**Six-axis industrial robot arm for machine tending**

**Who needs it**
- Builders of machine tools and transfer lines, who fit the arm into their own cells and sell it on.
- Operators now load parts by hand, and larger robots don't pass the machine's door.

**Ratings**
- Payload 12 kg; its centre may lie 100 mm ahead of the tool face and 60 mm off the axis.
- Reach 1.51 m, waist axis to wrist centre.
- Repeatability ±0.05 mm (ISO 9283).

| Axis | Travel | Speed |
|---|---|---|
| Waist | ±170° | 242°/s |
| Shoulder | −90 to +155° | 242°/s |
| Elbow | −145 to +85° | 283°/s |
| Forearm roll | ±170° | 476°/s |
| Wrist bend | ±135° | 412°/s |
| Tool twist | ±360° | 685°/s |

**Size and mass**
- With the wrist straight, the front 300 mm passes a 200 × 140 mm opening.
- At most 185 kg.

**Fits to**
- Floor: four M16 anchors on a 260 mm square.
- Tool: ISO 9409-1-40-4-M6.
- Our existing cabinet: 220 V servo drives up to 2 kW per axis, 24 V brakes, two cables with size 16B plugs.
- Gripper services past the elbow: two 6 mm air lines and 12 signal cores.

**Use**
- Two shifts, with coolant splash and dust (IP54).
- No change of moving cables in the first 10,000 hours.
- If control fails, the waist, shoulder and elbow stop at the end of travel, at the cost of cheap spares only.
- Any motor can be changed with the arm standing.

**Business**
- 400 a year.
- Cost to make, without cabinet: €6,500.
- We have machining, turning, gear cutting, sheet metal, welding, painting and assembly. Regional suppliers offer castings, forgings, extrusions, mouldings, heat treatment, plating, rubber and electronics.

## Design

**What 12 kg at full stretch asks**

The payload weighs 118 N. With its centre 100 mm ahead of the tool face, it hangs 1.55 m from the shoulder and asks 183 N m there. I estimate the links' own weight at another 320 N m, so the shoulder must hold about 500 N m. The elbow needs about 190 N m.

At the wrist the worst lever is √(232² + 60²) = 240 mm, or 28 N m, on both bend and roll. Twist needs 118 × 0.06 = 7 N m.

Every kilogram at the wrist costs the shoulder 13 N m, so weight is saved there first.

**A plain serial arm**

A balancer or a parallel link would relieve the shoulder. But a 600 N m reducer holds the 500 N m alone, and a 2 kW motor, the cabinet's limit, drives it. I leave both out, with their bearings and cost.

The shoulder axis lies 190 mm ahead of the waist and 412 mm above the floor. The lower arm is 605 mm long, and the wrist centre lies 172 mm above and 695 mm ahead of the elbow axis. Reach is 190 + 605 + √(172² + 695²) = 1511 mm.

**Getting sixteen lines through the waist**

A motor in line with the waist would fill the axis and leave the harness to loop outside through 340°. I set the motor 72 mm behind the axis instead. A 24-tooth pinion drives a 72-tooth gear on a hollow 32.5:1 cycloidal reducer, 97.5:1 in all. The 30 mm harness rises through a steel sleeve with an acetal liner of 33 mm bore. Below it, a loose turn takes up the motion.

The gears are 16MnCr5, hobbed, case-hardened and barrel-finished. Grinding the flanks would allow a closer mesh, but the cost aim speaks against it. The mesh keeps 0.15 mm of backlash to allow for hardening distortion.

**A wrist that passes the door**

A bend motor in line with its joint would stand 104 mm out from a cheek face at 71 mm. With the other side's 87 mm, that makes 262 mm, too wide for a 200 mm opening. So the motor lies crosswise in the root of the fork, 162 mm behind the joint, and drives it by a belt under the left cover. The fork is 174 mm wide over its covers and 122 mm high.

I could also put the bend and twist motors behind the elbow, with nested shafts and bevel gears. Carried forward, they load the shoulder with only about 23 N m, and the two axes stay uncoupled. The twist motor sits inside the tilting body and drives its reducer directly.

**Six drives against their loads**

Rated torque is the lesser of what the reducer bears and what the motor gives through it.

| Axis | Motor | Ratio | Rated / peak, N m | Static need, N m | Motor rpm at full speed |
|---|---|---|---|---|---|
| J1 waist | 1.5 kW | 97.5 | 360 / 1090 | none | 3930 |
| J2 shoulder | 2 kW | 121 | 600 / 1500 | 500 | 4880 |
| J3 elbow | 1 kW | 105 | 245 / 610 | 190 | 4950 |
| J4 roll | 400 W | 75 | 39 / 98 | 30 with the wrist | 5950 |
| J5 bend | 200 W | 80 | 34 / 74 | 30 with the wrist | 5490 |
| J6 twist | 100 W | 50 | 11 / 33 | 7 | 5710 |

The first three motors run to 5000 rpm and the others to 6000. J1 has only inertia to move: an estimated 80 kg m² reaches full speed in about 0.3 s at peak torque.

J1 to J3 use cycloidal units with angular-contact bearings, and J4 to J6 strain-wave units with crossed rollers. A second bearing in the elbow's mouth shares the forearm's overhang with the J4 reducer.

Friction carries the joints. At J2, twelve M10 give 12 × 38 kN × 0.15 × 0.048 m = 3280 N m against 1500. Diamond pins only set the angle, so they don't fight the pilots.

**Iron below, aluminium above**

Base, turret and lower arm are ductile iron. An aluminium lower arm would save about 10 kg and 30 N m at the shoulder, but with the same section it would bend 2.4 times as far. From the elbow housing forward the castings are A356, where mass costs most.

All are sand cast. The links' closed rooms need sand cores. Pressure dies for the six aluminium castings might cost €300,000, or €750 an arm in the first year, over a tenth of the cost aim. Sand asks for draft, machining stock and openings that hold the cores.

Flat metal pieces are laser cut, and tapped where they carry threads. Round ones are turned. The three motor caps are moulded in PC-ABS. Their screw flutes run along the draw, so two-plate moulds suffice, and brass limiters keep the screws' force off the plastic.

**Stops that are cheap to replace**

A 20 mm pin under the turret meets a lug on the base at about 171°. The drive's peak puts 1090 / 0.166 m = 6.6 kN on it. At the socket's mouth that gives 340 MPa if the lug bears 40 mm below, and 470 MPa at the far end of the bush. The pin is 42CrMo4, hardened and tempered tough, so it bends before it breaks. One screw releases it from outside.

Urethane buffers, screwed in, end the shoulder's and elbow's travel. At full speed the payload alone brings ½ × 12 × 1.55² × 4.22² = 257 J to the shoulder's and about 130 J to the elbow's; at 20 × 10 mm, each takes some tens at most. Both axes need replaceable stops that yield like the waist's pin, sized for all that moves and for the drive's push, with more room to give way before the castings meet.

**Cables past the shoulder and elbow**

Twelve lines leave the turret in a 30 mm conduit, run inside the lower arm and enter a hood on the elbow. The conduit has a wire helix, because over the elbow it has room for a radius of about 44 mm at most and must stay round. Each moving length is clamped or tied at both ends. Five lines go on through the hollow roll joint. The twist motor's harness is a separate piece, plugged at both ends.

Two air lines and a 12-pole socket end on the elbow's left side. Two lithium cells in the base keep the absolute encoders counting while the cabinet is off.

**Assembly and service**

The turret goes onto the base with its reducer fitted, and is bolted from below. Waist and shoulder motors, then the lower arm, follow. Elbow and forearm are built on the bench and bolted on. The lines are drawn in from the base, and the covers close last.

Motors J1 to J5 sit behind covers. The twist motor comes out forward as a cartridge, once tool flange and ring are off. A 3 mm gauge pin sets each axis's zero.

Each motor takes its brake with it, so a prop that slips would drop the arm on the fitter. Two hardened 12 mm pins come with the arm and lock shoulder and elbow at zero, through the lower arm into bosses on turret and elbow housing. At twice the static need they carry 1000 / 0.105 m = 9.5 kN and 380 / 0.079 m = 4.8 kN. Over 30 mm of depth that presses the turret's iron with 140 MPa at most and the elbow's aluminium with 65, and bends the shoulder's pin with 520 at most. The iron yields at 250 or more, A356 at about 80 even as cast, and a hardened pin above 1000. A hoist holds the arm while a dead axis is brought to zero with its brake released. The pins come out before the drives go on.

**Check against the brief**

- Payload and its offset: met on static torque, 500 of 600 N m at the shoulder and 30 of 34 at the bend. It rests on estimated link masses.
- Reach: met, 1511 mm for the 1510 asked.
- Speeds: met at the motors' limits; J3 and J4 have under 1 % in hand. Cycle times are to be tested.
- Travel: to be tested with the harness in place, above all at the elbow.
- Repeatability: to be tested. The J1 mesh alone gives about ±0.07 mm at the tool if a point is approached from both sides. Approached from one side, as the standard does, it drops out.
- Opening: met, 174 × 122 mm through 200 × 140.
- Mass: met by estimate, 165 of 185 kg.
- Floor, tool, cabinet and gripper connections: met. Four 18 mm holes on a 260 mm square take the M16 anchors, and the flange has four M6 on 40 mm with a 50 mm spigot. The motors take 220 V and at most 2 kW, their brakes 24 V, through two 16B inlets. Two 6 mm air lines and 12 cores pass the elbow joint and end on its housing.
- IP54: to be tested. The J1 to J3 reducers and motors and the base covers have rings or gaskets. The cable outlet plate and the gripper services plate would leak on bare metal, so they go on with the liquid gasket that the cast covers get. The bend joint's zero hole would let splash into the fork's right cheek, so a rubber plug closes it.
- Cable life: to be tested. The elbow conduit is the weak spot: it bends tightly and leans on the arm's rim near both ends of travel. That rim needs a plastic guard, or the conduit a freer path, before release.
- Two shifts: not shown for the drives. Mean torque and motor heat over a loading cycle, and the life of reducers and belts, must be worked out.
- Stops: missed at shoulder and elbow, as the buffers are too small. To be tested at the waist, where a full-speed crash costs the J1 pin.
- Motor change with the arm standing: met, but shoulder and elbow must be pinned at zero first, and the wrist left to hang at rest. The pins bear twice the 500 and 190 N m.
- Cost: not costed. Suppliers' prices and our shop hours must be added up against the €6,500 before release.

**An arm that can still overrun**

The yielding stops for shoulder and elbow aren't yet in the model that follows, and they hold up its release. So do the conduit's guard or freer path, and the costing.

design.py (build123d, millimetres) builds the pieces and their assembly, and ends with product, the parts list, where each made piece names the folder of its shop programs. Its other words: bodies: what moves as one, the first standing still; joins: how the copies of a body hold; joints: a tree, each at 0 in the pose drawn; couples: gears, screws, belts and cables; cables: drawn only; order: each copy with the way it comes from, and how far; show: about six seconds of the product at work; stands: false if it is held, hung or bolted down; mounted: what a wall, door or bench holds; carries: the load of its use; yearly: how many are made in a year; spec: the ratings, loads, sizes and flows of such a product; drives: what moves each axis; tools: tool points with their payload; unit: two parts of one bought reducer or screw. Part 1 of 5:

FILE: design.py
"""Six-axis handling robot, 12 kg at 1.51 m reach."""

import functools
import math
from bisect import bisect
from collections import namedtuple
from itertools import accumulate

from build123d import *


# ---- Axes
SHOULDER_X, SHOULDER_Z = 190, 412  # J1 to J2
ARM_LENGTH = 605  # J2 to J3
ROLL_Z = 172  # J3 to the forearm's axis
WRIST_X = 695  # J3 to the wrist centre, along the forearm
FLANGE_X = 132  # wrist centre to the tool face
ARM_LEAN, FOREARM_RISE = 12.5, 14.5

# ---- Shop sizes
DRAFT = 1.2
STOCK = 2.5  # left on cast faces that are machined
FIT = 0.04  # a pilot is so much smaller than its H7 bore
J1_FIT = 0.15  # the J1 case has more play, as the bearing of the centre gear centres it
BEARING_PRESS, BEARING_FLOAT = 0.015, 0.5  # m5 on the journal; the outer ring floats, as the reducer locates the axis
LEAD = 0.6  # lead-in chamfer
DRILL_POINT = 118
PITCH = {3: 0.5, 4: 0.7, 5: 0.8, 6: 1.0, 8: 1.25, 10: 1.5, 12: 1.5, 36: 1.5}  # M12 and M36 are fine threads
CLEAR = {3: 3.4, 4: 4.5, 5: 5.5, 6: 6.6, 8: 9, 10: 11}
HEAD = {3: (5.5, 2.5), 4: (7, 3), 5: (8.5, 4), 6: (10, 5), 8: (13, 6), 10: (16, 8)}  # ISO 4762: head, key
SUNK_HEADS = {4: (8.96, 2.5), 6: (13.44, 4)}  # ISO 10642: head, key
CAPTIVE_WASHERS = {4: (9, 0.8), 5: (10, 1)}  # ISO 10644: diameter and thickness, under the heads that bear on the motor plates' slots
GASKET_T, GASKET_SET = 1.5, 1.25  # flat gaskets, free and squeezed
ZERO_D, ZERO_DEPTH, ZERO_GUIDE, ZERO_WAY = 3, 5, 12, 5  # at each axis's zero one gauge pin, with a diamond tip, passes a reamed hole in one link into one in the other
J1_ZERO_Z, J2_ZERO, J3_ZERO, J4_ZERO_X, J5_ZERO_R = 165, (98.5, 60), (76, 235), 243, 38.5  # J2 and J3: radius and angle, seen from the right
BUFFER_D, BUFFER_H, BUFFER_STUD = 20, 10, (6, 8)  # urethane buffers at both ends of J2 and J3
ZERO_PLUG_SHANK, ZERO_PLUG_HEAD = (3.2, 6), (5, 1.2)  # a rubber plug keeps splash out of the J5 zero hole
LOCK_D, LOCK_PLAY, LOCK_DEPTH = 12, 0.5, 30  # service pins lock J2 and J3 at zero while a motor is off: through the lower arm, into a boss on turret or elbow
J2_LOCK, J3_LOCK = (105, 117, 16), (79, 302, 14)  # radius and angle, seen from the right, and the boss's own radius

# ---- Servo motors, each with a 24 V brake and an absolute encoder
Motor = namedtuple("Motor", "frame flange length cap cap_length pilot pilot_length pcd screw shaft shaft_length key watts grams")
MOTORS = {
    1: Motor(100, 10, 120, 60, 30, 95, 3, 115, 8, 19, 36, 6, 1500, 6200),
    2: Motor(130, 10, 118, 70, 30, 110, 5, 145, 8, 22, 55, 6, 2000, 9200),
    3: Motor(80, 8, 115, 54, 28, 70, 3, 90, 6, 19, 35, 6, 1000, 3500),
    4: Motor(60, 7, 108, 42, 24, 50, 3, 70, 5, 14, 30, 5, 400, 1700),
    5: Motor(60, 7, 80, 42, 24, 50, 3, 70, 5, 14, 26, 5, 200, 1300),
    6: Motor(40, 5, 95, 26, 20, 30, 2.5, 46, 4, 8, 25, 3, 100, 650),
}

# ---- Housed reducers with their own output bearing and seals; heights count from the output face; grams of case, output and input
Reducer = namedtuple("Reducer", "out out_pcd out_count out_screw thread body case_from flange flange_from flange_to length pcd count screw ratio grams")
REDUCERS = {
    1: Reducer(150, 118, 9, 10, 20, 190, 6, 222, 26, 46, 58, 207, 12, 8, 32.5, (10200, 2800, 450)),
    2: Reducer(118, 96, 12, 10, 20, 157, 6, 183, 22, 44, 66, 170, 16, 6, 121, (8000, 2300, 180)),
    3: Reducer(94, 64, 9, 8, 17, 113, 6, 133, 21, 41, 62, 123, 16, 5, 105, (3700, 1050, 160)),
    4: Reducer(76, 57, 12, 4, 8, 90, 3, 115, 12, 21, 48.5, 102, 12, 4, 50, (1700, 320, 130)),
    5: Reducer(56, 40, 8, 4, 8, 70, 4, 90, 22, 27, 28, 80, 8, 4, 80, (540, 200, 30)),
    6: Reducer(50, 40, 8, 3, 8, 56, 4, 79, 12, 19, 30, 72, 8, 3, 50, (370, 150, 14)),
}
R1, R2, R3, R4, R5, R6 = REDUCERS.values()
ORING_CORD = 2.5  # round the pilots of the J1 to J3 cases, squeezed by a fifth
ORING_BORES = {1: 182, 2: 150, 3: 106}  # as bought: each is stretched into its groove, and so passes the lead-in of its seat
FACE_CORD, GROOVE_W, FACE_SQUEEZE = 2, 2.7, 0.45  # O-rings under faces
FACE_RINGS = {"Hub": 22, "Small": 48, "Middle": 73, "Waist": 98, "Large": 116}
Dowel = namedtuple("Dowel", "d land shank press length sunk r angle")  # a diamond pin, pressed into a link by its p6 shank, clocks that in a hole of the reducer's output, d across and sunk deep
LARGE_DOWEL, SMALL_DOWEL = (8, 1.6, 6, 0.015, 21, 13), (4, 0.8, 3, 0.01, 12, 7)
DOWELS = {1: Dowel(*LARGE_DOWEL, 59, 20), 2: Dowel(*LARGE_DOWEL, 35, 15), 3: Dowel(*LARGE_DOWEL, 38.5, 20), 4: Dowel(*SMALL_DOWEL, 28.5, 15), 5: Dowel(*SMALL_DOWEL, 20, 22.5), 6: Dowel(*SMALL_DOWEL, 20, 247.5)}
DOWEL_PLAY, DOWEL_ROOM, DOWEL_FLANK = 0.03, 1, 30  # over its lands, under its tip, and the angle of its flats; the lands bear along the bolt circle, so that the pilot alone centres the link
J1_OUTLET_R, J1_OUTLET_ANGLE, J1_OUTLET_D, HUB_OUTLET_D = 43, -20, 8, 20  # grease enters J1 to J3 on the motor's side and leaves through the output
J1_INPUT_D, J1_INPUT_BORE, J1_INPUT_LENGTH, J1_INPUT_PCD = 76, 43, 64, 65
J4_INPUT_D, J4_INPUT_BORE, J4_INPUT_LENGTH, J4_INPUT_PCD = 42, 29, 54.5, 35.5

# ---- J1 spur stage, bearing, seal and cable sleeve
MODULE, PINION_TEETH, GEAR_TEETH, BACKLASH = 1.5, 24, 72, 0.075  # off each gear's teeth: the mesh keeps some play with the centres 0.2 too close
GEAR_CENTRES = MODULE * (PINION_TEETH + GEAR_TEETH) / 2
GEAR_W, GEAR_SKIRT, GEAR_SINK, GEAR_SHOULDER = 14, 2, 5, 54
PINION_W, WASHER_D, WASHER_T = 17, 26, 4
GEAR_BEARING, HUB_BEARING, ROLL_BEARING = (50, 65, 7), (40, 52, 7), (95, 120, 13)  # 6810, 6808, 6819
SEAL = (40, 52, 6)
SLEEVE_D, SLEEVE_BORE, SLEEVE_LENGTH, SLEEVE_FLANGE, SLEEVE_PCD = 40, 36, 118, (74, 4), 62
LINER_BORE, LINER_COLLAR, LINER_PRESS = 33, (39, 3), 0.08  # keeps the harness off the steel

# ---- J1 stop: a pin under the turret's nose, changed from outside, meets the base's rear lug a degree past the range
# It bears the drive's peak unharmed. In a crash it yields at the mouth of its socket, 40 over the lug, under 26 to 32 kN, and takes up the arm's 700 J by bending 35 degrees; the ductile lug then bears 230 MPa at most.
STOP_R, STOP_Z, STOP_D, STOP_PLAY, STOP_SOCKET, STOP_OUT, STOP_HEAD = 166, 216, 20, 0.1, 40, 59, (24, 3.5)
STOP_BUSH_BORE, STOP_BUSH, STOP_BOSS = 19.3, (26, 20), (21, 47)  # the bush is stretched 3 % onto the pin
STOP_NOTCH = [(151, 160), (260, 160), (260, STOP_Z), (151, STOP_Z)]  # room for the bent pin, right across the nose
STOP_SCREW_X, STOP_SCREW_UP, STOP_SCREW, STOP_SCREW_SEAT = 200, 24, (6, 30), 12  # its tip stands in a cross hole of the pin

# ---- Belts, HTD 3M, 9 wide
BELT_PITCH, BELT_W, BELT_BACK, BELT_LAND = 3, 9, 0.8, 0.38
BELT_TOOTH = [(0.35, 1.15), (0.65, 0.94), (0.88, 0.55), (1.1, 0)]
SMALL_TEETH, LARGE_TEETH, ROLL_BELT_TEETH, BEND_BELT_TEETH = 36, 54, 80, 144
PULLEY_HUB, PULLEY_FACE, PULLEY_RIM = 7.5, 10.3, 1.2
MOTOR_PLATE_T, SLOT_TRAVEL = 5, 5

# ---- Base
DRUM_R, DRUM_TOP, DRUM_WALL = 150, 176, 8
BASE_PARTING = 16
FOOT_TOP, SOLE_HALF, SOLE_Z = 28, 147, 4
ANCHOR, ANCHOR_R, ANCHOR_HOLE, ANCHOR_SEAT = 130, 31, 18, 32  # M16 anchors on a 260 square
EYE_X, EYE_Y, EYE_R, EYE_SEAT = 97, 164, 18, 27
SPOT_Z = FOOT_TOP - 2
BOX_X, BOX_HALF, BOX_TOP, BOX_RIM = -265, 162, 151, 16
BOX_CORNERS = [(-207, BOX_HALF), (-165, 108), (-90, 97)]
MARK_X, MARK_W, MARK_Z = -172, 26, 187  # the turret's rear lug, and its index mark
LUG_X, LUG_NOSE, LUG_FILLET = -181, 11, 5  # the base's rear lug, as wide as the turret's
LUG_PAD = (-192, 34, 10)  # thickens the box's roof under the lug: end, half width, height
SHELF_LOW, SHELF_Z, SHELF_BOSS, PILOT_DEPTH = 48, 66, 166, 3  # carries the J1 output
SHELF_SEAT, SHELF_BORE = 140, (18, 10)  # its underside is faced, and the heads of the output's screws lie sunk in it
GUARD_D, GUARD_BORE, GUARD_T, GUARD_FLARE, GUARD_SINK = 138, 36, 4, 3, 0.5  # covers them and the sleeve's flange, and leads the harness into the sleeve
MAT_D, MAT_T, MAT_HOLE = 254, 1, 24  # the harness slides on it
BASE_EARTH, BOTTOM_EARTH = (45, 60), (-88, 62)  # earth lugs on a boss over the cable strip, and on the bottom cover
PORT_Z, PORT_RIB, PORT_PLUG = 57, 11, (12, 10)  # the J1 grease outlet runs in a rib of the shelf to a plug in the drum
WEEP_D, WEEP_Z = 6, 65.5  # drains the room round the J1 reducer
LIP_R, LIP_TOP, BOTTOM_Z = 128, 22, 9  # the bottom cover lies sunk in the sole
BOTTOM_D, BOTTOM_T, BOTTOM_PCD = 288, 2, 272
BOARD_AT, BOARD_STAND, BOARD_SIZE, BOARD_T = (7, 0), 20, (100, 60), 1.6  # upright behind the connector plate, its cells toward the hatch
BOARD_PLUG, BOARD_HOLE, CELL_AT = (0, -20), 3.2, [(0, 19), (0, 0.5)]
CELL_RIVETS, CELL_RIVET_D = [(-23.25, 6), (23.25, -6)], 2.64  # AA holder, Keystone 2460
STRIP_X, STRIP_Z, STRIP_SIZE, STRIP_SCREWS, LANE_GAP = -162, 40, (154, 29, 8), [(20, 15), (-20, 15)], 3.5  # grips the harness where it leaves the box

# ---- Harness: the lines that leave the base, and their diameters
LINES = {"J1 power": 9, "J2 power": 9, "J3 power": 7, "J4 power": 5.5, "J5 power": 5, "J6 power": 4.5, **{f"J{k} encoder": 4.5 for k in MOTORS}, "user": 5.5, "air 1": 6, "air 2": 6, "earth": 4}
LANES = {name: (sum(LINES.values()) + LANE_GAP * (len(LINES) + 1) + d) / 2 - end for (name, d), end in zip(LINES.items(), accumulate(d + LANE_GAP for d in LINES.values()))}
WAIST_BUNDLE, ARM_BUNDLE, ROLL_BUNDLE, WRIST_BUNDLE, BOND_D = 30, 23, 13, 10, 3  # the last: earth wires that branch off
LOOP_R, LOOP_Z, RISE_R, CREST_R = 100, 24, 30, 32  # a loose turn under the shelf, and the bends below and above the waist

# ---- Clamps that end each moving length of the harness, and the standoffs that carry them
Clamp = namedtuple("Clamp", "bundle wall height foot screw offset pitch")
CLAMPS = {
    "Harness": Clamp(WAIST_BUNDLE, 3.5, 14, 16, 5, 8, 78),
    "Hood": Clamp(ARM_BUNDLE, 3, 14, 12, 4, -8, 46),
    "Roll": Clamp(ROLL_BUNDLE, 3, 12, 12, 4, 0, 43),
    "Wrist": Clamp(WRIST_BUNDLE, 2, 8, 9, 4, 0, 25),
}
FOOT_T, FOOT_SCREWS = 2, {name: [(c.offset, way * c.pitch / 2) for way in (1, -1)] for name, c in CLAMPS.items()}
Standoff = namedtuple("Standoff", "d height af stud")
STANDOFFS = {"Board": Standoff(3, BOARD_STAND, 5.5, 6), "Clamp": Standoff(5, 60, 8, 8), "Roll": Standoff(4, 35, 7, 8), "Wrist": Standoff(4, 100, 7, 8)}

# ---- Plugs of the J5 and J6 lines, behind the rear cover: piece, place and size of the cut-out, place of the key. No two of them mate
Plug = namedtuple("Plug", "piece at size key")
PLUGS = {
    "J5 power": Plug("Harness plug", (-8.5, 6), (11, 8), 0),
    "J6 power": Plug("J6 power plug", (8.5, 6), (14, 8), 0),
    "J5 encoder": Plug("J5 encoder plug", (-8.5, -6), (9, 7), -2.5),
    "J6 encoder": Plug("J6 encoder plug", (8.5, -6), (9, 7), 2.5),
}
PLUG_PLATE_SIZE, PLUG_PLATE_T, PLUG_OUT, PLUG_IN = (54, 30), 2, 12, 14

# ---- Connector plate: places read from behind, from its middle
PLATE_SIZE, PLATE_T, PLATE_Z = (318, 132), 5, 83
HAN_AT, HAN_SIZE, HAN_CUT, HAN_SCREWS = [(-110, 0), (-50, 0)], (43, 113), (35, 82), (16, 51.5)  # size 16B bulkhead housings
HATCH_AT, HATCH_SIZE, HATCH_T, HATCH_CUT, HATCH_SCREWS = (-3, 0), (46, 82), 2, (36, 58), (19, 36)  # over the backup cells
ROUND_AT, ROUND_FLANGE, ROUND_CUT, ROUND_SCREWS = (55, 30), 36, 24, 13.5
SMALL_AT, SMALL_SIZE, SMALL_CUT, SMALL_SCREWS = (58, -27), (72, 30), (48, 20), 31
AIR_AT, AIR_THREAD = [(105, -8), (105, -38), (132, -38)], 10
EARTH_AT, EARTH_SIZE, EARTH_SCREWS = (132, 15), (20, 68), [(0, 26), (0, -26)]
EARTH_TERMINAL = (0, -13)  # a free M5 thread for the site's earth lead

# ---- Turret
TURRET_Z = 179
FLARE = [(TURRET_Z - 7, -149, 150, -149, 149), (195, -151, 161, -151, 151), (230, -158, 190, -160, 160), (275, -171, 224, -174, 174), (360, -196, 268, -200, 200)]
SEAT_Z, SEAT_TILT = 294, 8  # the dome's seat
ROOF = [(-150, -246, 330, -192, 192), (0, -173, 226, -101, 101), (75, -136, 184, -55, 55)]  # rows square to the dome's seat
ROOF_N, STEP_X, LEDGE_Z, SEAT_W = 2.2, 96, 335, 18
TURRET_WALL = 9
UPRIGHT_LEFT, UPRIGHT_RIGHT, UPRIGHT_R = 46, -55, 98
ARM_RELIEF = [(121, 350), (208, 196), (300, 196), (300, 350)]  # lets the arm swing down in front
BACK_BUFFER, FRONT_BUFFER = (107, -72, 326), (73, 30)  # J2: a place sunk in the ledge; along the relief's wall and out from the upright
OUTLET_Y, OUTLET_T, OUTLET_HOLE = -164, 2, (-66, 238)
OUTLET = [(-128, 195), (27, 191), (-10, 287), (-130, 271)]
PAD_Y, PAD_XS, PAD_Z, PAD_PITCH = 160, (58, -40), 230, 62  # accessory pads
LIFT_X, LIFT_Z = 98, 483
NECK_R, NECK_BORE, RING_BOSS_R = 138.5, 131, 113  # reach down into the drum
CHAMBER_D, CHAMBER_Z, J1_MOTOR_Z, J1_MOTOR_SEAT, PINION_HOLE = 188, 148, 168, (53, 18), 44
J2_MOTOR_Y, J2_BORE_Y, J2_RECESS, J2_BEAD_R = 24, 4, 166, 8  # the bead holds the zero hole
GRIP_SCREWS, GRIP_POST, GRIP_H = FOOT_SCREWS["Harness"], STANDOFFS["Clamp"].height, CLAMPS["Harness"].height  # the harness clamp stands on two posts, well over the sleeve
FLOOR_EARTH, LUG_T = (48, -24), 2
DOME_CROWN = [(-176, -2), (-122, 43), (-20, 52), (STEP_X + 4, 23.5)]
DOME_SCREW_XS, DOME_WALL, DOME_FLUTE_R = (-138, -22, 76), 3, 5.3

# ---- Motor caps: rim radius, length, angles of the screws, and the bulge over the leads (angle, distance, radius, length)
Cap = namedtuple("Cap", "r length screws bulge")
SHOULDER_CAP = Cap(94, 130, (25, 155, 228, 312), (270, 66, 44, 66))
ELBOW_CAP = Cap(82, 116, (25, 125, 210, 300), (75, 52, 50, 90))
CAP_WALL, CAP_EAR, FLUTE_R = 2.5, 3, 4.6
LIMITERS, LIMITER_HEAD, LIMITER_PRESS = {4: (6, 8.6), 5: (7, 10)}, 0.8, 0.06  # brass sleeves take the screws' force off the plastic ears: shank and head

# ---- Lower arm: along it, inner and outer face (to the right of the J1 axis), half width
HUB_Y = -60  # its face on the J2 and J3 outputs
ARM_BOW = [(-95, 56, 96), (0, 56, 104), (95, 57.5, 124), (190, 72, 146), (310, 82, 157), (430, 83, 151), (530, 62, 134), (605, 56, 119), (680, 56, 104)]
ARM_SIDE = [(10, 87), (100, 71), (190, 61), (310, 56), (430, 54), (520, 60), (598, 68)]
ARM_WALL, ARM_RIM = 8, 10
POCKET_ENDS = (170, 458)
CORE_HOLES, CORE_HOLE_D = (198, 450), 56
ARM_STOP_X, ARM_STOP_AT, ARM_STOP = 74, (-71, 132), (8, 15, 3)  # on the front edge; meets the turret once the forward buffer of J2 is pressed in
INDEX_LUG_X, INDEX_LUG_AT, INDEX_LUG = -68, (-64, 549), (2, 6, 1.5)  # on the rear edge, under the elbow's barrel
J2_FLOOR, J2_SCREW_Y, J3_SCREW_Y = -88, -76, -79
HUB_CAPS = {2: (122, 13), 3: (86, 12)}  # diameter, height
CLAMP_ZS, CLAMP_Y, CLAMP_PLATE, CLAMP_PLATE_T, CLAMP_SCREWS = (110, 494), -89, (60, 44), 3, (22, 14)
CONDUIT_D, CONDUIT_BORE, HOSE_D, SADDLE_T, SADDLE_SQUEEZE = 30, 26, 14, 1.5, 0.8  # a wire helix in the conduit's wall keeps its bore round over the elbow
GLAND_THREAD, GLAND_TAIL, GLAND_COLLAR = 36, 10, (41, 9)  # a gland grips each end of the conduit
CLIPS, CLIP_SCREWS = [(190, -149), (436, -154)], 16  # hose clips on the outer face: along the arm, seat

# ---- Elbow housing: x on the forearm's axis, slant, half width, height above and below the axis
BACK_X, BACK_SLANT = -12, 20
EGG_N = (2.1, 2.5)
ELBOW_ROWS = [(BACK_X, BACK_SLANT, 65, 66, 134), (24, 12, 65, 65, 150), (64, 3, 65, 65, 156), (104, 0, 65, 65, 144), (142, 0, 66, 66, 110), (180, 0, 67, 67, 84), (218, 0, 68, 68, 70), (258, 0, 68, 68, 68)]
ELBOW_WALL, ROLL_X = 6, 250
BARREL_R, BARREL_LEFT, BARREL_RIGHT, BARREL_STEP = 84, 60, -57, (45, 0.8)  # a slight step runs round the barrel, ahead of the cap
RIB_XS, RIB_HALF, RIB_W, RIB_TOP, RIB_HOLES = (72, 141), 62, 15, 253, (-52, -30, 52)
USER_Y, USER_X, USER_SIZE, USER_T = 71, 64, (90, 70), 3
USER_ROUND_AT, USER_AIR_AT = (17, 0), [(-20, -13), (-20, 13)]
BOSS_X, BOSS_Z, BOSS_R, BOSS_Y, HOOD_DEPTH, HOOD_CHIN = 72, 178, 45, -102, 52, 68
HOOD_SCREWS, HOOD_MOUTH, HOOD_CHIN_T = [(0, 37), (-36.5, -18), (36.5, -18)], 24, 11
BLOCK, BLOCK_ANGLE, BLOCK_YS, BLOCK_BUFFER_Y = [(88.5, 14), (97.5, 38), (112, 33), (126, 8)], 60, (-45, -88), -76  # J3 stop block: half its outline, read along and across its middle line
BACK_ROWS = [(0, 0), (8, 0.7), (18, 4), (26, 11), (31, 21), (34, 34), (35.5, 50)]  # rear cover: height, inset
BACK_BOSSES = [(45, 33, 38), (-12, 55.5, 92), (-106, 32, 130)]  # place, and the way to the wall
BACK_SCREWS = [(x, way * y) for x, y, _ in BACK_BOSSES for way in (1, -1)]
COVER_WALL, COVER_EAR = 4.5, 8
J3_MOTOR_Y, J3_BORE_Y, J3_RECESS, J3_MOTOR_SEAT = 22, 2, 140, 116
J4_OUT_X, J4_WALL_X, J4_LUG_X, J4_LUG_Y, J4_LUG_GAP, J4_LUG_PITCH = 185, 150, 106, 33, 55, 20
J4_RING_X, J4_BEARING_X, J4_MOUTH = 214, 234, 126  # a second bearing in the mouth shares the forearm's overhang with the reducer's
HOOD_CLAMP_Y, HOOD_CLAMP_SEAT, HOOD_WINDOW, HOOD_WINDOW_UP = -70, 59, (17, 23, 10), 5  # a clamp under the hood takes the pull of the lines in the conduit

# ---- Roll flange and its sleeve
ROLL_FLANGE_D, ROLL_NECK, ROLL_SHOULDER, ROLL_SPIGOT, ROLL_RECESS, ROLL_WEB = 125, 84, 100, (84, 3), 68, 8
ROLL_SLEEVE_D, ROLL_SLEEVE_BORE, ROLL_SLEEVE_LENGTH, ROLL_SLEEVE_HEAD = 27, 23, 100, (34, 3)
ROLL_LINER_BORE, ROLL_LINER_COLLAR = 20, (26.5, 3)

# ---- Forearm: x, half width, half height, fullness
FOREARM_X, FOREARM_PCD, FOREARM_EAR, NOTCH_W, NOTCH_END = ROLL_X + 1, 112, 10, 17, 300
FOREARM_ROWS = [(244, 67, 67, 2), (262, 66, 66, 2), (277, 56, 56, 2), (302, 49, 49, 2), (360, 48, 48, 2), (415, 51, 49, 2.2), (452, 59, 48.5, 3), (482, 68, 47, 4.4), (520, 69, 46, 4.8)]
BORE_ROWS = [(215, 39.5, 39.5, 2), (280, 39.5, 39.5, 2), (310, 43, 43, 2), (360, 42.5, 42.5, 2), (415, 45.5, 43.5, 2.2), (455, 52, 43, 3), (486, 44, 40, 3.5), (505, 43, 38, 3.5)]
CHEEK_Y, CHEEK_R, CHEEK_X, CHEEK_H, CHEEK_CORNER = 71, 61, 476, 48, 28
SLOT_HALF, CROTCH_X = 46, 578
FORK_PAD_AT, FORK_PAD, FORK_PAD_Z, FORK_PAD_PITCH = (516, 53), (16, 6, 5.5), 54, 20  # an accessory pad on each shoulder of the fork
LID_DEPTH, LID_WALL = 16, 4
LID_SCREWS = [(x, way * z) for x, z in ((-202, 37), (-88, 48.5), (24, 49.5)) for way in (1, -1)]
POCKET_Y, J5_OUT_Y, HUB_PILOT, HUB_FLANGE, HUB_BORE, HUB_PCD = 54, 32, 53, (71, 4), 28, 62
HUB_LINER_BORE, HUB_LINER_COLLAR = 18, (52, 5)  # the collar stands higher than the hub's screws
CHEEK_EARTH, PLATE_EARTH, J6_EARTH = (-92, 0), (21, 15), (26.5, 0)  # earth lugs in the right cheek, on the roll motor plate and by the J6 motor
CHEEK_CLIP_X, CHEEK_CLIP_SEAT = -50, (9, CLIP_SCREWS + 11, 6)  # saddle that holds the wrist's harness
SLACK_X, SLACK_Y, SLACK_R, WRIST_CLAMP_Y = 22, -75, 17, -24  # from there it makes a slack loop under the cover, and passes the hub to a clamp beside the J6 motor
TIE_X, TIE_Z, TIE_LOOP, TIE_STRAP = 486.5, 10.7, (6.8, 18.2), (3.5, 1)  # two ties lash the leads to the neck's wall, where their twist ends
J5_PLATE, J5_PLATE_SCREWS = [(46.5, 18), (31, 32)], (37, 11)
LEAD_PLUG_AT, LEAD_PLUG_FOOT, LEAD_PLUG_SEAT = (-105, 29), (11, 2), (14, 12, 5)  # the wrist's harness plugs in under the right cover
LEAD_PLUG_SIZES = [(24, 11, 9), (24, 9, 9)]  # power and encoder

# ---- Wrist
WRIST_ROWS = [(-96, 36, 37, 2.8), (-50, 39, 40, 2.8), (0, 40, 41, 2.8), (50, 40, 40, 2.4), (76, 42, 42, 2), (104, 42, 42, 2)]
WRIST_HALF, WRIST_HUB_R, WRIST_WALL, NOSE_X, RING_R, RING_END = 44, 43, 5, 96, 42, 116
WRIST_WEB, WRIST_ACCESS = 6, 49
J6_OUT_X, J6_MOTOR_X, NOSE_BORE, J6_SOCKETS = 118, 79, 64, (6, 5)
TOOL_DISC_END = 124
TOOL_SPIGOT, TOOL_PCD, TOOL_RECESS, TOOL_RECESS_DEPTH, TOOL_DOWEL = 50, 40, 25, 10, 6  # ISO 9409-1-40-4-M6
TOOL_FIT = 0.02  # the spigot lies in the middle of that standard's h8

# ---- Frames
ROBOT = Rot(0, 0, 90)
ARM = ROBOT * Pos(SHOULDER_X, 0, SHOULDER_Z) * Rot(0, -ARM_LEAN, 0)
ELBOW = ARM * Pos(0, 0, ARM_LENGTH) * Rot(0, ARM_LEAN - FOREARM_RISE, 0)
FOREARM = ELBOW * Pos(0, 0, ROLL_Z)
WRIST = FOREARM * Pos(WRIST_X, 0, 0)
UPWARD = Plane((0, 0, 0), x_dir=(0, 0, 1), z_dir=(0, 1, 0))  # rows rise along z, and read x, then y


def right(y, x=0, z=0):
    """A face that looks to the robot's right; a point on it reads (x, z)."""
    return Plane((x, y, z), x_dir=(1, 0, 0), z_dir=(0, -1, 0))


def left(y, x=0, z=0):
    """A face that looks to the robot's left; a point on it reads (x, -z)."""
    return Plane((x, y, z), x_dir=(1, 0, 0), z_dir=(0, 1, 0))


def front(x, y=0, z=0):
    """A face that looks forward; a point on it reads (y, z)."""
    return Plane((x, y, z), x_dir=(0, 1, 0), z_dir=(1, 0, 0))


def rear(x, y=0, z=0):
    """A face that looks back; a point on it reads (-y, z)."""
    return Plane((x, y, z), x_dir=(0, -1, 0), z_dir=(-1, 0, 0))


def top(z, x=0, y=0):
    return Plane((x, y, z), x_dir=(1, 0, 0), z_dir=(0, 0, 1))


def under(z, x=0, y=0):
    """A face that looks down; a point on it reads (x, -y)."""
    return Plane((x, y, z), x_dir=(1, 0, 0), z_dir=(0, 0, -1))


def polar(r, angle):
    return r * math.cos(math.radians(angle)), r * math.sin(math.radians(angle))


def circle(pcd, count, start=0):
    return [polar(pcd / 2, start + 360 * k / count) for k in range(count)]


def corners(x, y):
    return [(x, y), (-x, y), (-x, -y), (x, -y)]


def taper(length, angle=DRAFT):
    return length * math.tan(math.radians(angle))


# ---- Lofted bodies


def section(x, y0, y1, z0, z1, n, mid, slope=0):
    """The outline across X at x: y0 to y1 wide at height mid, z0 to z1 high. n: 2 an ellipse, 6 nearly square; (above, below) if they differ. Both halves lean in from mid by slope."""
    y, half, edges = (y0 + y1) / 2, (y1 - y0) / 2, []
    for high, power in zip((z1 - mid, z0 - mid), n if isinstance(n, tuple) else (n, n)):
        lean = min(slope * abs(high), 0.6 * half)
        turns = [k * math.pi / 400 for k in range(401)]
        rise = [abs(math.sin(t)) ** (2 / power) if 0 < k < 400 else 0 for k, t in enumerate(turns)]
        fine = [Vector(x, y + (half - lean * r) * math.copysign(abs(math.cos(t)) ** (2 / power), math.cos(t)), mid + high * r) for t, r in zip(turns, rise)]
        run = [0, *accumulate((b - a).length for a, b in zip(fine, fine[1:]))]
        count = 12 if power < 5 else 20
        spots = [(bisect(run, s := run[-1] * k / count) - 1, s) for k in range(1, count)]
        points = [fine[0], *(fine[i] + (fine[i + 1] - fine[i]) * ((s - run[i]) / (run[i + 1] - run[i])) for i, s in spots), fine[-1]]
        ways = [Vector(0, -lean, way * high).normalized() * (run[-1] / count) for way in (1, -1)]
        edges.append(Edge.make_spline(points, ways, parameters=list(range(count + 1)), scale=False))
    return Wire(edges)


def rounded(s, depth, how):
    """Rows that close the end s over depth: a "dome", or a barrel about "y"."""
    x, y0, y1, z0, z1, n, mid = s
    y, out = (y0 + y1) / 2, []
    for f in (0.12, 0.2, 0.3, 0.4, 0.5, 0.6, 0.7, 0.8, 0.87, 0.93, 0.97, 0.99, 1):
        fy = f if how == "dome" else 1
        out.append((x + depth * (1 - math.sqrt(1 - f * f)), y + (y0 - y) * fy, y + (y1 - y) * fy, mid + (z0 - mid) * f, mid + (z1 - mid) * f, n, mid))
    return out


def even(rows, count):
    """Rows at even steps, on curves that pass through the given ones and never overshoot them."""
    flat = [(*r[:5], *(r[5] if isinstance(r[5], tuple) else (r[5], r[5])), r[6]) for r in rows]
    steps = [math.hypot(b[0] - a[0], max(abs(v - u) for u, v in zip(a[1:5], b[1:5]))) for a, b in zip(flat, flat[1:])]
    rates = [[(v - u) / h for u, v in zip(a, b)] for a, b, h in zip(flat, flat[1:], steps)]
    slopes = [rates[0], *([2 * p * q / (p + q) if p * q > 0 else 0 for p, q in zip(a, b)] for a, b in zip(rates, rates[1:])), rates[-1]]
    out = []
    for i in range(count):
        s, k = i * sum(steps) / (count - 1), 0
        while k < len(steps) - 1 and s > steps[k]:
            s, k = s - steps[k], k + 1
        t, h = s / steps[k], steps[k]
        r = [(1 + 2 * t) * (1 - t) ** 2 * a + t * (1 - t) ** 2 * h * p + t * t * (3 - 2 * t) * b + t * t * (t - 1) * h * q for a, b, p, q in zip(flat[k], flat[k + 1], slopes[k], slopes[k + 1])]
        out.append((*r[:5], (r[5], r[6]), r[7]))
    return out


def body(rows, n=2, wall=0, start=None, end=None, draft=0, at=Plane.XY, count=14):
    """A smooth solid along X through rows (x, y0, y1, z0, z1[, n]), parted at z = 0. With wall: the room inside. start, end: (depth, "dome" or "y") rounds that end."""
    rows = [(*r[:5], r[5] if len(r) > 5 else n, 0) for r in rows]
    near = [(rows[max(k - 1, 0)], rows[min(k + 1, len(rows) - 1)]) for k in range(len(rows))]
    rows = [(r[0], *(r[i] + wall * math.hypot(1, (b[i] - a[i]) / (b[0] - a[0])) * (1 if i % 2 else -1) for i in range(1, 5)), *r[5:]) for r, (a, b) in zip(rows, near)]
    if start:
        rows = rounded((rows[0][0] + wall, *rows[0][1:]), start[0] - wall, start[1]) + rows[1:]
    if end:
        rows = rows[:-1] + rounded((rows[-1][0] - wall, *rows[-1][1:]), wall - end[0], end[1])[::-1]
    return Solid.make_loft([at * section(*r, taper(1, draft)) for r in even(rows, count)])


def outline(points, radii):
    """A polygon with a radius at each corner, or one for all."""
    radii = radii if isinstance(radii, (list, tuple)) else [radii] * len(points)
    with BuildSketch() as sketch:
        turning = sum(a[0] * b[1] - b[0] * a[1] for a, b in zip(points, [*points[1:], points[0]]))
        Polygon(*(points if turning > 0 else points[::-1]), align=None)
        for point, r in zip(points, radii):
            if r:
                fillet(sketch.vertices().sort_by_distance((*point, 0))[0], r)
    return sketch.face()


def prism(plane, face, length, angle=0):
    """A face drawn on a plane and raised along its normal (sunk, if length is negative), with draft."""
    if not angle:
        return plane * Solid.extrude(face, (0, 0, length))
    far = face.outer_wire().offset_2d(-taper(abs(length), angle)).moved(Pos(0, 0, length))
    return plane * Solid.make_loft([face.outer_wire().offset_2d(-1e-3), far], ruled=True)


def post(plane, r, length, angle=0, at=(0, 0)):
    """A round boss on a plane, with draft."""
    seat = Plane(plane.from_local_coords((*at, 0)), x_dir=plane.x_dir, z_dir=plane.z_dir * math.copysign(1, length))
    return Solid.make_cone(r, r - taper(abs(length), angle), abs(length), seat) if angle else Solid.make_cylinder(r, abs(length), seat)


def ridge(plane, angle=DRAFT, size=700):
    """All that lies over a shallow roof on the plane, whose ridge runs along the plane's x: takes a flat face off with draft to both sides of the parting."""
    drop = -taper(size, angle)
    wire = Wire.make_polygon([(-size, -size, drop), (-size, 0, 0), (-size, size, drop), (-size, size, size), (-size, -size, size)])
    return plane * Solid.extrude(Face(wire), (2 * size, 0, 0))


def over(plane, size=700):
    """All that lies over the plane."""
    return plane * Solid.make_box(2 * size, 2 * size, size, Plane((-size, -size, 0)))


def on_flank(plane, a, b, along, height, draft):
    """A seat on a drafted flank that rises from the plane, where it runs from a to b with the metal on its left."""
    way = (Vector(b) - Vector(a)).normalized()
    out = Vector(way.Y, -way.X)
    point = Vector(a) + way * along - out * taper(height, draft) + Vector(0, 0, height)
    return Plane(plane.location * Plane(point, x_dir=way, z_dir=out + Vector(0, 0, taper(1, draft))).location)


# ---- Holes and seats

Holes = namedtuple("Holes", "plane points d depth kind", defaults=["drilled"])
Seat = namedtuple("Seat", "plane d depth lead", defaults=[0])
Groove = namedtuple("Groove", "plane ring depth", defaults=[FACE_CORD - FACE_SQUEEZE])


def tapped(plane, points, d, depth):
    return Holes(plane, points, d, depth, "tapped")


def countersunk(plane, points, screw, depth, below=0):
    """Holes whose screws' heads lie flush, or so far below."""
    return [Seat(Plane(plane.location * Pos(point)), CLEAR[screw], depth, (SUNK_HEADS[screw][0] - CLEAR[screw]) / 2 + below) for point in points]


def pilot_depth(holes):
    return holes.depth + 2 * PITCH[holes.d]


def drills(*sets):
    """What holes take away. A thread stands at its major diameter, over its tapping drill."""
    out = []
    for holes in sets:
        for point in holes.points:
            out.append(post(holes.plane, holes.d / 2, -holes.depth, at=point))
            if holes.kind == "tapped":
                out.append(post(holes.plane.offset(1 - holes.depth), (holes.d - PITCH[holes.d]) / 2, holes.depth - 1 - pilot_depth(holes), at=point))
            elif holes.kind == "blind":
                out[-1] = turned([(0, 0), (holes.d / 2, 0), (holes.d / 2, -holes.depth), (0, -holes.depth - taper(holes.d / 2, 90 - DRILL_POINT / 2))], Plane(holes.plane.location * Pos(point)))
    return out


def grease_port(plane, length):
    """A spot face, the thread of an M6 nipple and the passage behind it."""
    return Holes(plane.offset(6), [(0, 0)], 16, 6, "flat"), Holes(plane, [(0, 0)], 5, length), tapped(plane, [(0, 0)], 6, 8)


def zero_hole(plane, point=(0, 0), depth=ZERO_DEPTH + 1):
    """The plane lies up to a millimetre over the metal."""
    return Holes(plane, [point], ZERO_D, depth, "reamed")


def zero_guide(plane, wall, point=(0, 0)):
    """Through a thick wall, from the face that the pin enters: a wider way, then the reamed guide."""
    return Holes(plane.offset(1), [point], ZERO_WAY, wall - ZERO_GUIDE + 1, "blind"), zero_hole(plane.offset(ZERO_GUIDE - wall), point, ZERO_GUIDE + 2)


def dowel_at(axis):
    return polar(DOWELS[axis].r, DOWELS[axis].angle)


def dowel_head(dowel):
    return dowel.sunk - DOWEL_ROOM


def dowel_hole(axis, plane, depth, point=None):
    return Holes(plane, [point or dowel_at(axis)], DOWELS[axis].shank, depth, "reamed")


def lock_hole(plane, lock):
    """The blind hole for a locking pin; the plane is the machined face, a millimetre over the boss."""
    return Holes(plane.offset(1), [polar(*lock[:2])], LOCK_D + LOCK_PLAY, LOCK_DEPTH + 2, "blind")


def lock_boss(plane, lock, length):
    """The boss round that hole, with draft to both sides of the parting."""
    r = lock[2]
    return turned([(0, -r), (r / 2, -r), (r, 0), (r - taper(length), length), (0, length)], Plane(plane.location * Pos(polar(*lock[:2])) * Rot(0, 0, lock[1] + 180)))


def buffer_hole(plane):
    return tapped(plane.offset(0.5), [(0, 0)], BUFFER_STUD[0], BUFFER_STUD[1] + 2.5)


def turned(profile, plane=Plane.XY):
    """A profile (radius, height) swung about the plane's normal."""
    return plane * Solid.revolve(Face(Wire.make_polygon([(r, 0, z) for r, z in profile])), 360, Axis.Z)


def bores(*seats):
    """What round seats take away, each with its lead-in."""
    return [turned([(0, 0), *([(s.d / 2 + s.lead, 0), (s.d / 2, -s.lead)] if s.lead else [(s.d / 2, 0)]), (s.d / 2, -s.depth), (0, -s.depth)], s.plane) for s in seats]


def grooves(*rings):
    """What the grooves for O-rings under faces take away."""
    return [turned([(r := FACE_RINGS[g.ring] / 2, 0), (r + GROOVE_W, 0), (r + GROOVE_W, -g.depth), (r, -g.depth)], g.plane) for g in rings]


def blend(part, shape, r, where=lambda edge: True):
    """Adds a shape to the part being built, with a fillet where they meet."""
    add(shape)
    fillet(part.edges(Select.NEW).filter_by(where), r)


def slab(x0, x1, y0, y1, z0, z1):
    return Solid.make_box(x1 - x0, y1 - y0, z1 - z0, Plane((x0, y0, z0)))


def oblong(x, y, r):
    return outline(corners(x, y), r)


def mirrored(points):
    return [(x, -y) for x, y in points]


def out_holes(r):
    return circle(r.out_pcd, r.out_count)


def case_holes(r):
    return circle(r.pcd, r.count, 180 / r.count)


def motor_holes(axis):
    return circle(MOTORS[axis].pcd, 4, 45)


def cap_screws(cap):
    return mirrored([polar(cap.r - 5.5, a) for a in cap.screws])


def cap_bulge(cap):
    return polar(cap.bulge[1], -cap.bulge[0])


def belt_centres(teeth, first, second):
    """The distance between two pulleys that a belt of so many teeth gives."""
    spare = (teeth - (first + second) / 2) * BELT_PITCH
    return (spare + math.sqrt(spare**2 - 2 * ((second - first) * BELT_PITCH / math.pi) ** 2)) / 4


ROLL_CENTRES = belt_centres(ROLL_BELT_TEETH, SMALL_TEETH, LARGE_TEETH)
BEND_CENTRES = belt_centres(BEND_BELT_TEETH, SMALL_TEETH, SMALL_TEETH)

# ---- Base

PLATE_SCREWS = [(x * (PLATE_SIZE[0] / 2 - 7), z * (PLATE_SIZE[1] / 2 - 6)) for x in (-1, 0, 1) for z in (-1, 1)]
BOX_WINDOW = (BOX_HALF - BOX_RIM, PLATE_SIZE[1] / 2 - 13, 6)
BOARD_SCREWS = corners(BOARD_SIZE[0] / 2 - 5, BOARD_SIZE[1] / 2 - 5)
SLEEVE_Z, J1_SCREW_Z = SHELF_LOW + SLEEVE_FLANGE[1], SHELF_LOW + SHELF_BORE[1]
BASE_HOLES = {
    "heads": Holes(under(SHELF_LOW), out_holes(R1), *SHELF_BORE, "flat"),
    "output": Holes(under(J1_SCREW_Z), out_holes(R1), CLEAR[R1.out_screw], SHELF_Z - J1_SCREW_Z),
    "sleeve": tapped(under(SLEEVE_Z), circle(SLEEVE_PCD, 3), 4, 8),
    "guard": tapped(under(SHELF_LOW), circle(R1.out_pcd, 3, 60), 4, 9),
    "dowels": Holes(under(0), [(EYE_X + 3, ANCHOR), (EYE_X + 3, -ANCHOR)], 10, 14, "reamed"),
    "bottom": tapped(under(BOTTOM_Z), circle(BOTTOM_PCD, 8, 22.5), 4, 9),
    "J1 dowel": dowel_hole(1, top(SHELF_Z), 13),
    "J1 outlet": Holes(top(SHELF_Z), [polar(J1_OUTLET_R, J1_OUTLET_ANGLE)], J1_OUTLET_D, SHELF_Z - PORT_Z),
    "anchors": Holes(under(0), corners(ANCHOR, ANCHOR), ANCHOR_HOLE, FOOT_TOP),
    "eyes": tapped(under(0), corners(EYE_X, EYE_Y), 10, FOOT_TOP + 3.5),
    "plate": tapped(rear(BOX_X, 0, PLATE_Z), PLATE_SCREWS, 5, 12),
    "strip": tapped(rear(STRIP_X, 0, STRIP_Z), STRIP_SCREWS, 4, 10),
    "earth": tapped(rear(STRIP_X, 0, STRIP_Z), [BASE_EARTH], 4, 10),
}
PORT, WEEP = (Plane(Rot(0, 0, angle) * front(DRUM_R + 1.5, 0, z).location) for angle, z in ((J1_OUTLET_ANGLE, PORT_Z), (-J1_OUTLET_ANGLE, WEEP_Z)))
BASE_JIG = {
    "passage": Holes(PORT, [(0, 0)], PORT_PLUG[0] - PITCH[PORT_PLUG[0]], DRUM_R - J1_OUTLET_R + J1_OUTLET_D / 2, "blind"),
    "plug": tapped(PORT, [(0, 0)], PORT_PLUG[0], PORT_PLUG[1] + 3),
    "weep": Holes(WEEP, [(0, 0)], WEEP_D, 2 * DRUM_WALL),
    **dict(zip(("zero way", "zero"), zero_guide(rear(LUG_X, 0, J1_ZERO_Z), DRUM_WALL - DRUM_R - LUG_X))),
}
BASE_GROOVES = {"J1 output": Groove(top(SHELF_Z), "Waist"), "waist sleeve": Groove(under(SLEEVE_Z), "Small")}
BASE_SPOTS = [Holes(top(FOOT_TOP + 1), BASE_HOLES[name].points, d, FOOT_TOP + 1 - SPOT_Z, "flat") for name, d in (("anchors", ANCHOR_SEAT), ("eyes", EYE_SEAT))]
BOX_SPOTS = Holes(rear(STRIP_X - 2 * STOCK, 0, STRIP_Z), [*STRIP_SCREWS, BASE_EARTH], 16, 2 * STOCK, "flat")
BASE_SEATS = {
    "bottom": Seat(under(0), BOTTOM_D + 2, BOTTOM_Z),
    "underside": Seat(under(SHELF_LOW - 2 * STOCK), SHELF_SEAT, 2 * STOCK),
    "flange": Seat(under(SHELF_LOW), SLEEVE_FLANGE[0] + 1, SLEEVE_FLANGE[1]),
    "sleeve": Seat(under(SLEEVE_Z), SLEEVE_D, SHELF_Z - SLEEVE_Z, LEAD),
    "boss": Seat(top(SHELF_Z + PILOT_DEPTH + STOCK), SHELF_BOSS + 6, STOCK),
    "pilot": Seat(top(SHELF_Z + PILOT_DEPTH), R1.out, PILOT_DEPTH, LEAD),
}


def box_plan(inset=0, x=BOX_X - 12):
    side = [(x, BOX_HALF - inset), *((a - inset / 2, b - inset) for a, b in BOX_CORNERS)]
    return outline(side + mirrored(side[::-1]), [6, 14, 30, 6, 6, 30, 14, 6])


@functools.cache
def base_body():
    parting = top(BASE_PARTING)
    with BuildSketch() as feet:
        with Locations(*corners(ANCHOR, ANCHOR)):
            Circle(ANCHOR_R)
        with Locations(*corners(EYE_X, EYE_Y)):
            Circle(EYE_R)
        with Locations(*corners(EYE_X + 2, ANCHOR + 10)):
            RectangleRounded(2 * EYE_R - 2, 44, 3)
    with BuildPart() as base:
        add(prism(parting, box_plan(), BOX_TOP - BASE_PARTING, DRAFT))
        fillet(base.edges().group_by(Axis.Z)[-1], 3)
        add(ridge(rear(BOX_X - 2 * STOCK - 0.5, 0, BASE_PARTING)), mode=Mode.SUBTRACT)
        blend(base, post(parting, DRUM_R + 2, DRUM_TOP + STOCK - BASE_PARTING, 1), 6, lambda edge: edge.center().Z > FOOT_TOP)
        add(post(parting, DRUM_R + 2, SOLE_Z - BASE_PARTING, 2))
        for face, low in [(oblong(SOLE_HALF, SOLE_HALF, 30), SOLE_Z), *((foot, -STOCK) for foot in feet.faces())]:
            add(prism(parting, face, FOOT_TOP - BASE_PARTING, 2))
            add(prism(parting, face, low - BASE_PARTING, 2))
        blend(base, prism(top(BOX_TOP - 2, LUG_X + 25), oblong(25, MARK_W / 2, LUG_NOSE), DRUM_TOP + STOCK + 2 - BOX_TOP, DRAFT), LUG_FILLET, lambda edge: edge.center().Z < DRUM_TOP)
    return base.part

@functools.cache
def base_room():
    """Reducer room over the shelf, cable room under it and the connector box, out to the core prints."""
    inner = DRUM_R - DRUM_WALL
    with BuildPart() as room:
        add(prism(top(BASE_PARTING + DRUM_WALL), box_plan(DRUM_WALL + 2, BOX_X + 18), BOX_TOP - BASE_PARTING - 2 * DRUM_WALL))
        add(post(top(SHELF_LOW), DRUM_R + 1, DRUM_TOP), mode=Mode.SUBTRACT)
        add(prism(under(BOX_TOP - DRUM_WALL, -DRUM_R), oblong(-DRUM_R - LUG_PAD[0], LUG_PAD[1], 20), LUG_PAD[2], 40), mode=Mode.SUBTRACT)
        for point in BOX_SPOTS.points:
            add(post(rear(STRIP_X - STOCK, 0, STRIP_Z), 6, -30, -3, point), mode=Mode.SUBTRACT)
        add(prism(rear(BOX_X + 20, 0, PLATE_Z), oblong(*BOX_WINDOW), 50))
        add(turned([(0, -30), (LIP_R - 2, -30), (LIP_R, SOLE_Z), (LIP_R, LIP_TOP - 2), (inner - 4, LIP_TOP + 4), (inner - 4, SHELF_LOW - 6), (inner - 10, SHELF_LOW + 2), (SHELF_BOSS / 2, SHELF_LOW + 2), (SHELF_BOSS / 2 - 8, SHELF_LOW - STOCK),
                    (SLEEVE_FLANGE[0] / 2 - STOCK, SHELF_LOW - STOCK), (SLEEVE_FLANGE[0] / 2 - STOCK, SLEEVE_Z - STOCK), (SLEEVE_D / 2 - STOCK, SLEEVE_Z - STOCK),
                    (SLEEVE_D / 2 - STOCK, SHELF_Z + STOCK), (R1.out / 2 - STOCK, SHELF_Z + STOCK), (R1.out / 2 - STOCK, SHELF_Z + PILOT_DEPTH + STOCK),
                    (SHELF_BOSS / 2, SHELF_Z + PILOT_DEPTH + STOCK), (SHELF_BOSS / 2 + 8, SHELF_Z - 4), (inner - 6, SHELF_Z - 4), (inner, SHELF_Z + 2), (inner, DRUM_TOP + 6), (inner - 2, DRUM_TOP + 36), (0, DRUM_TOP + 36)]))
        add(post(PORT, PORT_RIB, R1.out / 2 - DRUM_R), mode=Mode.SUBTRACT)
    return room.part


def make_base():
    with BuildPart() as base:
        add(base_body())
        add(base_room(), mode=Mode.SUBTRACT)
        add([over(under(0)), over(top(DRUM_TOP)), over(rear(BOX_X))], mode=Mode.SUBTRACT)
        add(drills(*BASE_SPOTS, BOX_SPOTS), mode=Mode.SUBTRACT)
        add(bores(*BASE_SEATS.values()), mode=Mode.SUBTRACT)
        add(grooves(*BASE_GROOVES.values()), mode=Mode.SUBTRACT)
        add(drills(*BASE_HOLES.values()), mode=Mode.SUBTRACT)
        for holes in BASE_JIG.values():
            add(drills(holes), mode=Mode.SUBTRACT)
    return base.part


# ---- Turret

SEAT = Plane(Pos(0, 0, SEAT_Z) * Rot(0, -SEAT_TILT, 0))
STEP = Plane(SEAT.from_local_coords((STEP_X, 0, 0)), x_dir=SEAT.z_dir, z_dir=-SEAT.x_dir)  # the wall that the dome ends at
J1_FLANGE_Z = SHELF_Z + R1.flange_to
J1_PILOT_GAP = 0.5
J2_OUT_Y = J3_OUT_Y = HUB_Y - PILOT_DEPTH


def on_j2(side, y):
    return side(y, SHOULDER_X, SHOULDER_Z)


def roof_y(x, inset):
    """Half the width of the dome's seat at x."""
    _, x0, x1, _, half = ROOF[1]
    return (half - inset) * (1 - abs((2 * x - x0 - x1) / (x1 - x0 - 2 * inset)) ** ROOF_N) ** (1 / ROOF_N)


DOME_SCREWS = [(x, round(way * roof_y(x, 10.5))) for x in DOME_SCREW_XS for way in (1, -1)]
OUTLET_SCREWS = [(x + (9 if x < -50 else -13 if z < PAD_Z else -6), z + (9 if z < PAD_Z else -9)) for x, z in OUTLET]
TURRET_HOLES = {
    "J1 case": tapped(under(J1_FLANGE_Z), case_holes(R1), R1.screw, 17),
    "stop screw": tapped(front(STOP_SCREW_X, 0, STOP_Z + STOP_SCREW_UP), [(0, 0)], STOP_SCREW[0], STOP_SCREW_X - STOP_R - STOP_D / 2 + 3),
    "J1 motor": tapped(top(J1_MOTOR_Z, -GEAR_CENTRES), motor_holes(1), 8, 12),
    "J1 grease": tapped(top(J1_MOTOR_Z), [(25, 55)], 6, J1_MOTOR_Z - CHAMBER_Z + 2),
    "grip": tapped(top(J1_MOTOR_Z), GRIP_SCREWS, 5, 12),
    "earth": tapped(top(J1_MOTOR_Z), [FLOOR_EARTH], 4, 9),
    "lift": tapped(top(LIFT_Z, LIFT_X), [(0, 0)], 10, 20),
    "J2 case": tapped(on_j2(right, J2_OUT_Y + R2.flange_to), case_holes(R2), R2.screw, 15),
    "outlet": tapped(right(OUTLET_Y), OUTLET_SCREWS, 5, 12),
    "J2 motor": tapped(on_j2(left, J2_MOTOR_Y), motor_holes(2), 8, 12),
    "cap": tapped(on_j2(left, UPRIGHT_LEFT), cap_screws(SHOULDER_CAP), 4, 11),
    "pads": tapped(left(PAD_Y, 0, PAD_Z), [(x, z * PAD_PITCH / 2) for x in PAD_XS for z in (1, -1)], 8, 10),
    "dome": tapped(SEAT, DOME_SCREWS, 5, 12),
}
J2_BUFFERS = [top(BACK_BUFFER[2], *BACK_BUFFER[:2]), on_flank(right(UPRIGHT_RIGHT - STOCK), ARM_RELIEF[1], ARM_RELIEF[0], math.dist(*ARM_RELIEF[:2]) - FRONT_BUFFER[0], FRONT_BUFFER[1], 2)]
TURRET_JIG = [*map(buffer_hole, J2_BUFFERS), Holes(rear(MARK_X + 1.5, 0, MARK_Z), [(0, 0)], 3, 3, "blind"), zero_hole(rear(-NECK_R - 0.5, 0, J1_ZERO_Z)), zero_hole(on_j2(right, UPRIGHT_RIGHT), polar(*J2_ZERO)), lock_hole(on_j2(right, UPRIGHT_RIGHT), J2_LOCK)]
STOP_HOLE = Seat(under(STOP_Z - 0.5, STOP_R), STOP_D, STOP_SOCKET + 0.5, 1.5)
STOP_SPOT = Holes(TURRET_HOLES["stop screw"].plane.offset(20), [(0, 0)], STOP_SCREW_SEAT, 20, "flat")
TURRET_SEATS = {
    "J1 pilot": Seat(under(J1_FLANGE_Z), R1.body, R1.length - R1.flange_to + 2, LEAD),
    "chamber": Seat(under(J1_FLANGE_Z), CHAMBER_D, CHAMBER_Z - J1_FLANGE_Z),
    "bearing": Seat(under(CHAMBER_Z), GEAR_BEARING[1], GEAR_BEARING[2] + BEARING_FLOAT, LEAD),
    "bearing relief": Seat(under(CHAMBER_Z), GEAR_BEARING[1] - 5, GEAR_BEARING[2] + 1),
    "seal": Seat(under(CHAMBER_Z + GEAR_BEARING[2] + 1), SEAL[1], SEAL[2], LEAD),
    "sleeve": Seat(under(CHAMBER_Z), SLEEVE_D + 2, J1_MOTOR_Z + STOCK - CHAMBER_Z),
    "J1 motor": Seat(top(J1_MOTOR_Z, -GEAR_CENTRES), MOTORS[1].pilot, MOTORS[1].pilot_length + J1_PILOT_GAP, LEAD),
    "pinion": Seat(top(J1_MOTOR_Z, -GEAR_CENTRES), PINION_HOLE, J1_MOTOR_Z - CHAMBER_Z),
    "J2 flange": Seat(on_j2(right, UPRIGHT_RIGHT), R2.flange + 2, J2_OUT_Y + R2.flange_to - UPRIGHT_RIGHT),
    "J2 pilot": Seat(on_j2(right, J2_OUT_Y + R2.flange_to), R2.body, J2_BORE_Y - J2_OUT_Y - R2.flange_to, LEAD),
    "J2 recess": Seat(on_j2(left, UPRIGHT_LEFT), J2_RECESS, UPRIGHT_LEFT - J2_MOTOR_Y),
    "J2 motor": Seat(on_j2(left, J2_MOTOR_Y), MOTORS[2].pilot, J2_MOTOR_Y - J2_BORE_Y, LEAD),
}
TURRET_GROOVES = {
    "J1 motor": Groove(TURRET_SEATS["J1 motor"].plane.offset(-TURRET_SEATS["J1 motor"].depth), "Small", FACE_CORD - FACE_SQUEEZE - J1_PILOT_GAP),
    "J2 motor": Groove(on_j2(left, J2_MOTOR_Y), "Large"),
}
J2_GREASE = front(SHOULDER_X + UPRIGHT_R - 1.5, 11, SHOULDER_Z)
J2_FACE_R, J2_SWEEP_R = SHOULDER_CAP.r + 8, UPRIGHT_R + 14
GRIP_SEAT, OUTLET_WINDOW = (32, GRIP_SCREWS[0][1] + 10, 11), (40, 27)
TURRET_SPOTS = [Holes(top(J1_MOTOR_Z + 2 * STOCK), [*TURRET_HOLES["J1 grease"].points, FLOOR_EARTH], 22, 2 * STOCK, "flat"), Holes(top(LIFT_Z + 2 * STOCK, LIFT_X), [(0, 0)], 30, 2 * STOCK, "flat"),
                Holes(J2_BUFFERS[0].offset(BUFFER_H), [(0, 0)], BUFFER_D + 1, BUFFER_H, "flat")]


def flare(wall=0):
    return body(FLARE, wall=wall, at=UPWARD, count=8)


def roof(wall=0, at=SEAT):
    return body(ROOF, ROOF_N, wall, at=Plane(at.origin, x_dir=at.z_dir, z_dir=at.y_dir), count=5)


def upright_plan(inset=0):
    r, x, z = UPRIGHT_R + 1 - inset, SHOULDER_X, SHOULDER_Z
    nose, nape = [(x + u, z + v) for u, v in (polar(r, -10), polar(r, 168))]
    heel = (144 - inset, TURRET_Z + 4 + inset)
    with BuildSketch() as plan:
        with BuildLine():
            ThreePointArc(nape, (x, z + r), nose)
            ThreePointArc(nose, (238 - inset, 274 + inset / 2), heel)
            Polyline(heel, (60 + inset, heel[1]), (86 + inset, 330), nape)
        make_face()
    return plan.face()


@functools.cache
def turret_body():
    with BuildPart() as turret:
        add(flare())
        add(roof(), mode=Mode.INTERSECT)
        fillet(turret.edges(Select.NEW).filter_by_position(Axis.Z, 200, 330), 10)
        add([ridge(top(LEDGE_Z + 2), 2), prism(right(UPRIGHT_RIGHT - STOCK), outline(ARM_RELIEF, 12), 130, -2)], mode=Mode.SUBTRACT)
        blend(turret, prism(right(0), upright_plan(), STOCK - UPRIGHT_RIGHT, DRAFT).fuse(prism(right(0), upright_plan(), -STOCK - UPRIGHT_LEFT, DRAFT)), 8, lambda edge: edge.center().Y > 20)
        add(post(on_j2(left, UPRIGHT_LEFT + STOCK), SHOULDER_CAP.bulge[2] + 1, -20, -2, cap_bulge(SHOULDER_CAP)))
        for x in PAD_XS:
            blend(turret, prism(left(PAD_Y + STOCK, x, PAD_Z), oblong(8, PAD_PITCH / 2 + 10, 7.5), -75, -2), 3)
        blend(turret, prism(right(OUTLET_Y - STOCK), outline(OUTLET, 7), -112, -DRAFT), 3)
        add(ridge(SEAT.offset(2 * STOCK)) & ridge(STEP, 1.5) & over(under(LEDGE_Z + 25)), mode=Mode.SUBTRACT)
        add(post(top(LIFT_Z + 2 * STOCK, LIFT_X), 14, -52, 4))
        add(Solid.make_cone(10.4, 2, 34, Plane((LIFT_X, 0, LIFT_Z + 2 * STOCK - 52), z_dir=(0.1, 0, -1))).fuse(Solid.make_sphere(10.6, Plane((LIFT_X, 0, LIFT_Z + 2 * STOCK - 52)))))
        add(prism(top(TURRET_Z - 8, MARK_X + 20), oblong(20, MARK_W / 2 + 3, 6), 38, 8))
        bead, end = Plane(on_j2(right, 0).location * Pos(polar(*J2_ZERO)) * Rot(0, 0, J2_ZERO[1] + 180)), 2 - UPRIGHT_RIGHT
        add(turned([(0, -2 * J2_BEAD_R), (1, -2 * J2_BEAD_R), (J2_BEAD_R, 0), (J2_BEAD_R - taper(end), end), (0, end)], bead))
        add(lock_boss(on_j2(right, 0), J2_LOCK, -UPRIGHT_RIGHT - 1))
        add([prism(right(0), outline(STOP_NOTCH, 4), way * 100, -DRAFT) for way in (1, -1)], mode=Mode.SUBTRACT)
        add([ridge(under(TURRET_Z - STOCK - 3.5)), ridge(top(LIFT_Z + STOCK + 1), 3) & slab(LIFT_X - 20, LIFT_X + 15, -20, 20, LIFT_Z, LIFT_Z + 9)], mode=Mode.SUBTRACT)
        add(turned([(0, J1_FLANGE_Z - 7), (RING_BOSS_R, J1_FLANGE_Z - 7), (RING_BOSS_R, J1_FLANGE_Z + 18), (NECK_R, CHAMBER_Z + 4), (NECK_R, TURRET_Z + 2), (0, TURRET_Z + 2)]))
        add(ridge(under(J1_FLANGE_Z - 2 * STOCK)), mode=Mode.SUBTRACT)
    return turret.part


@functools.cache
def dome_window():
    """The opening under the dome, out to its core print."""
    _, x0, x1, _, half = ROOF[1]
    rim = Face(Plane((0, 0, 0), x_dir=(0, 0, 1), z_dir=(0, 1, 0)) * section(0, x0 + SEAT_W, x1 - SEAT_W, SEAT_W - half, half - SEAT_W, ROOF_N, 0))
    with BuildPart() as window:
        add(prism(SEAT.offset(-25), rim, 70))
        add([ridge(Plane(STEP.origin - SEAT.x_dir * 26, x_dir=SEAT.z_dir, z_dir=SEAT.x_dir), 4), ridge(SEAT.offset(40), 3)], mode=Mode.SUBTRACT)
    return window.part
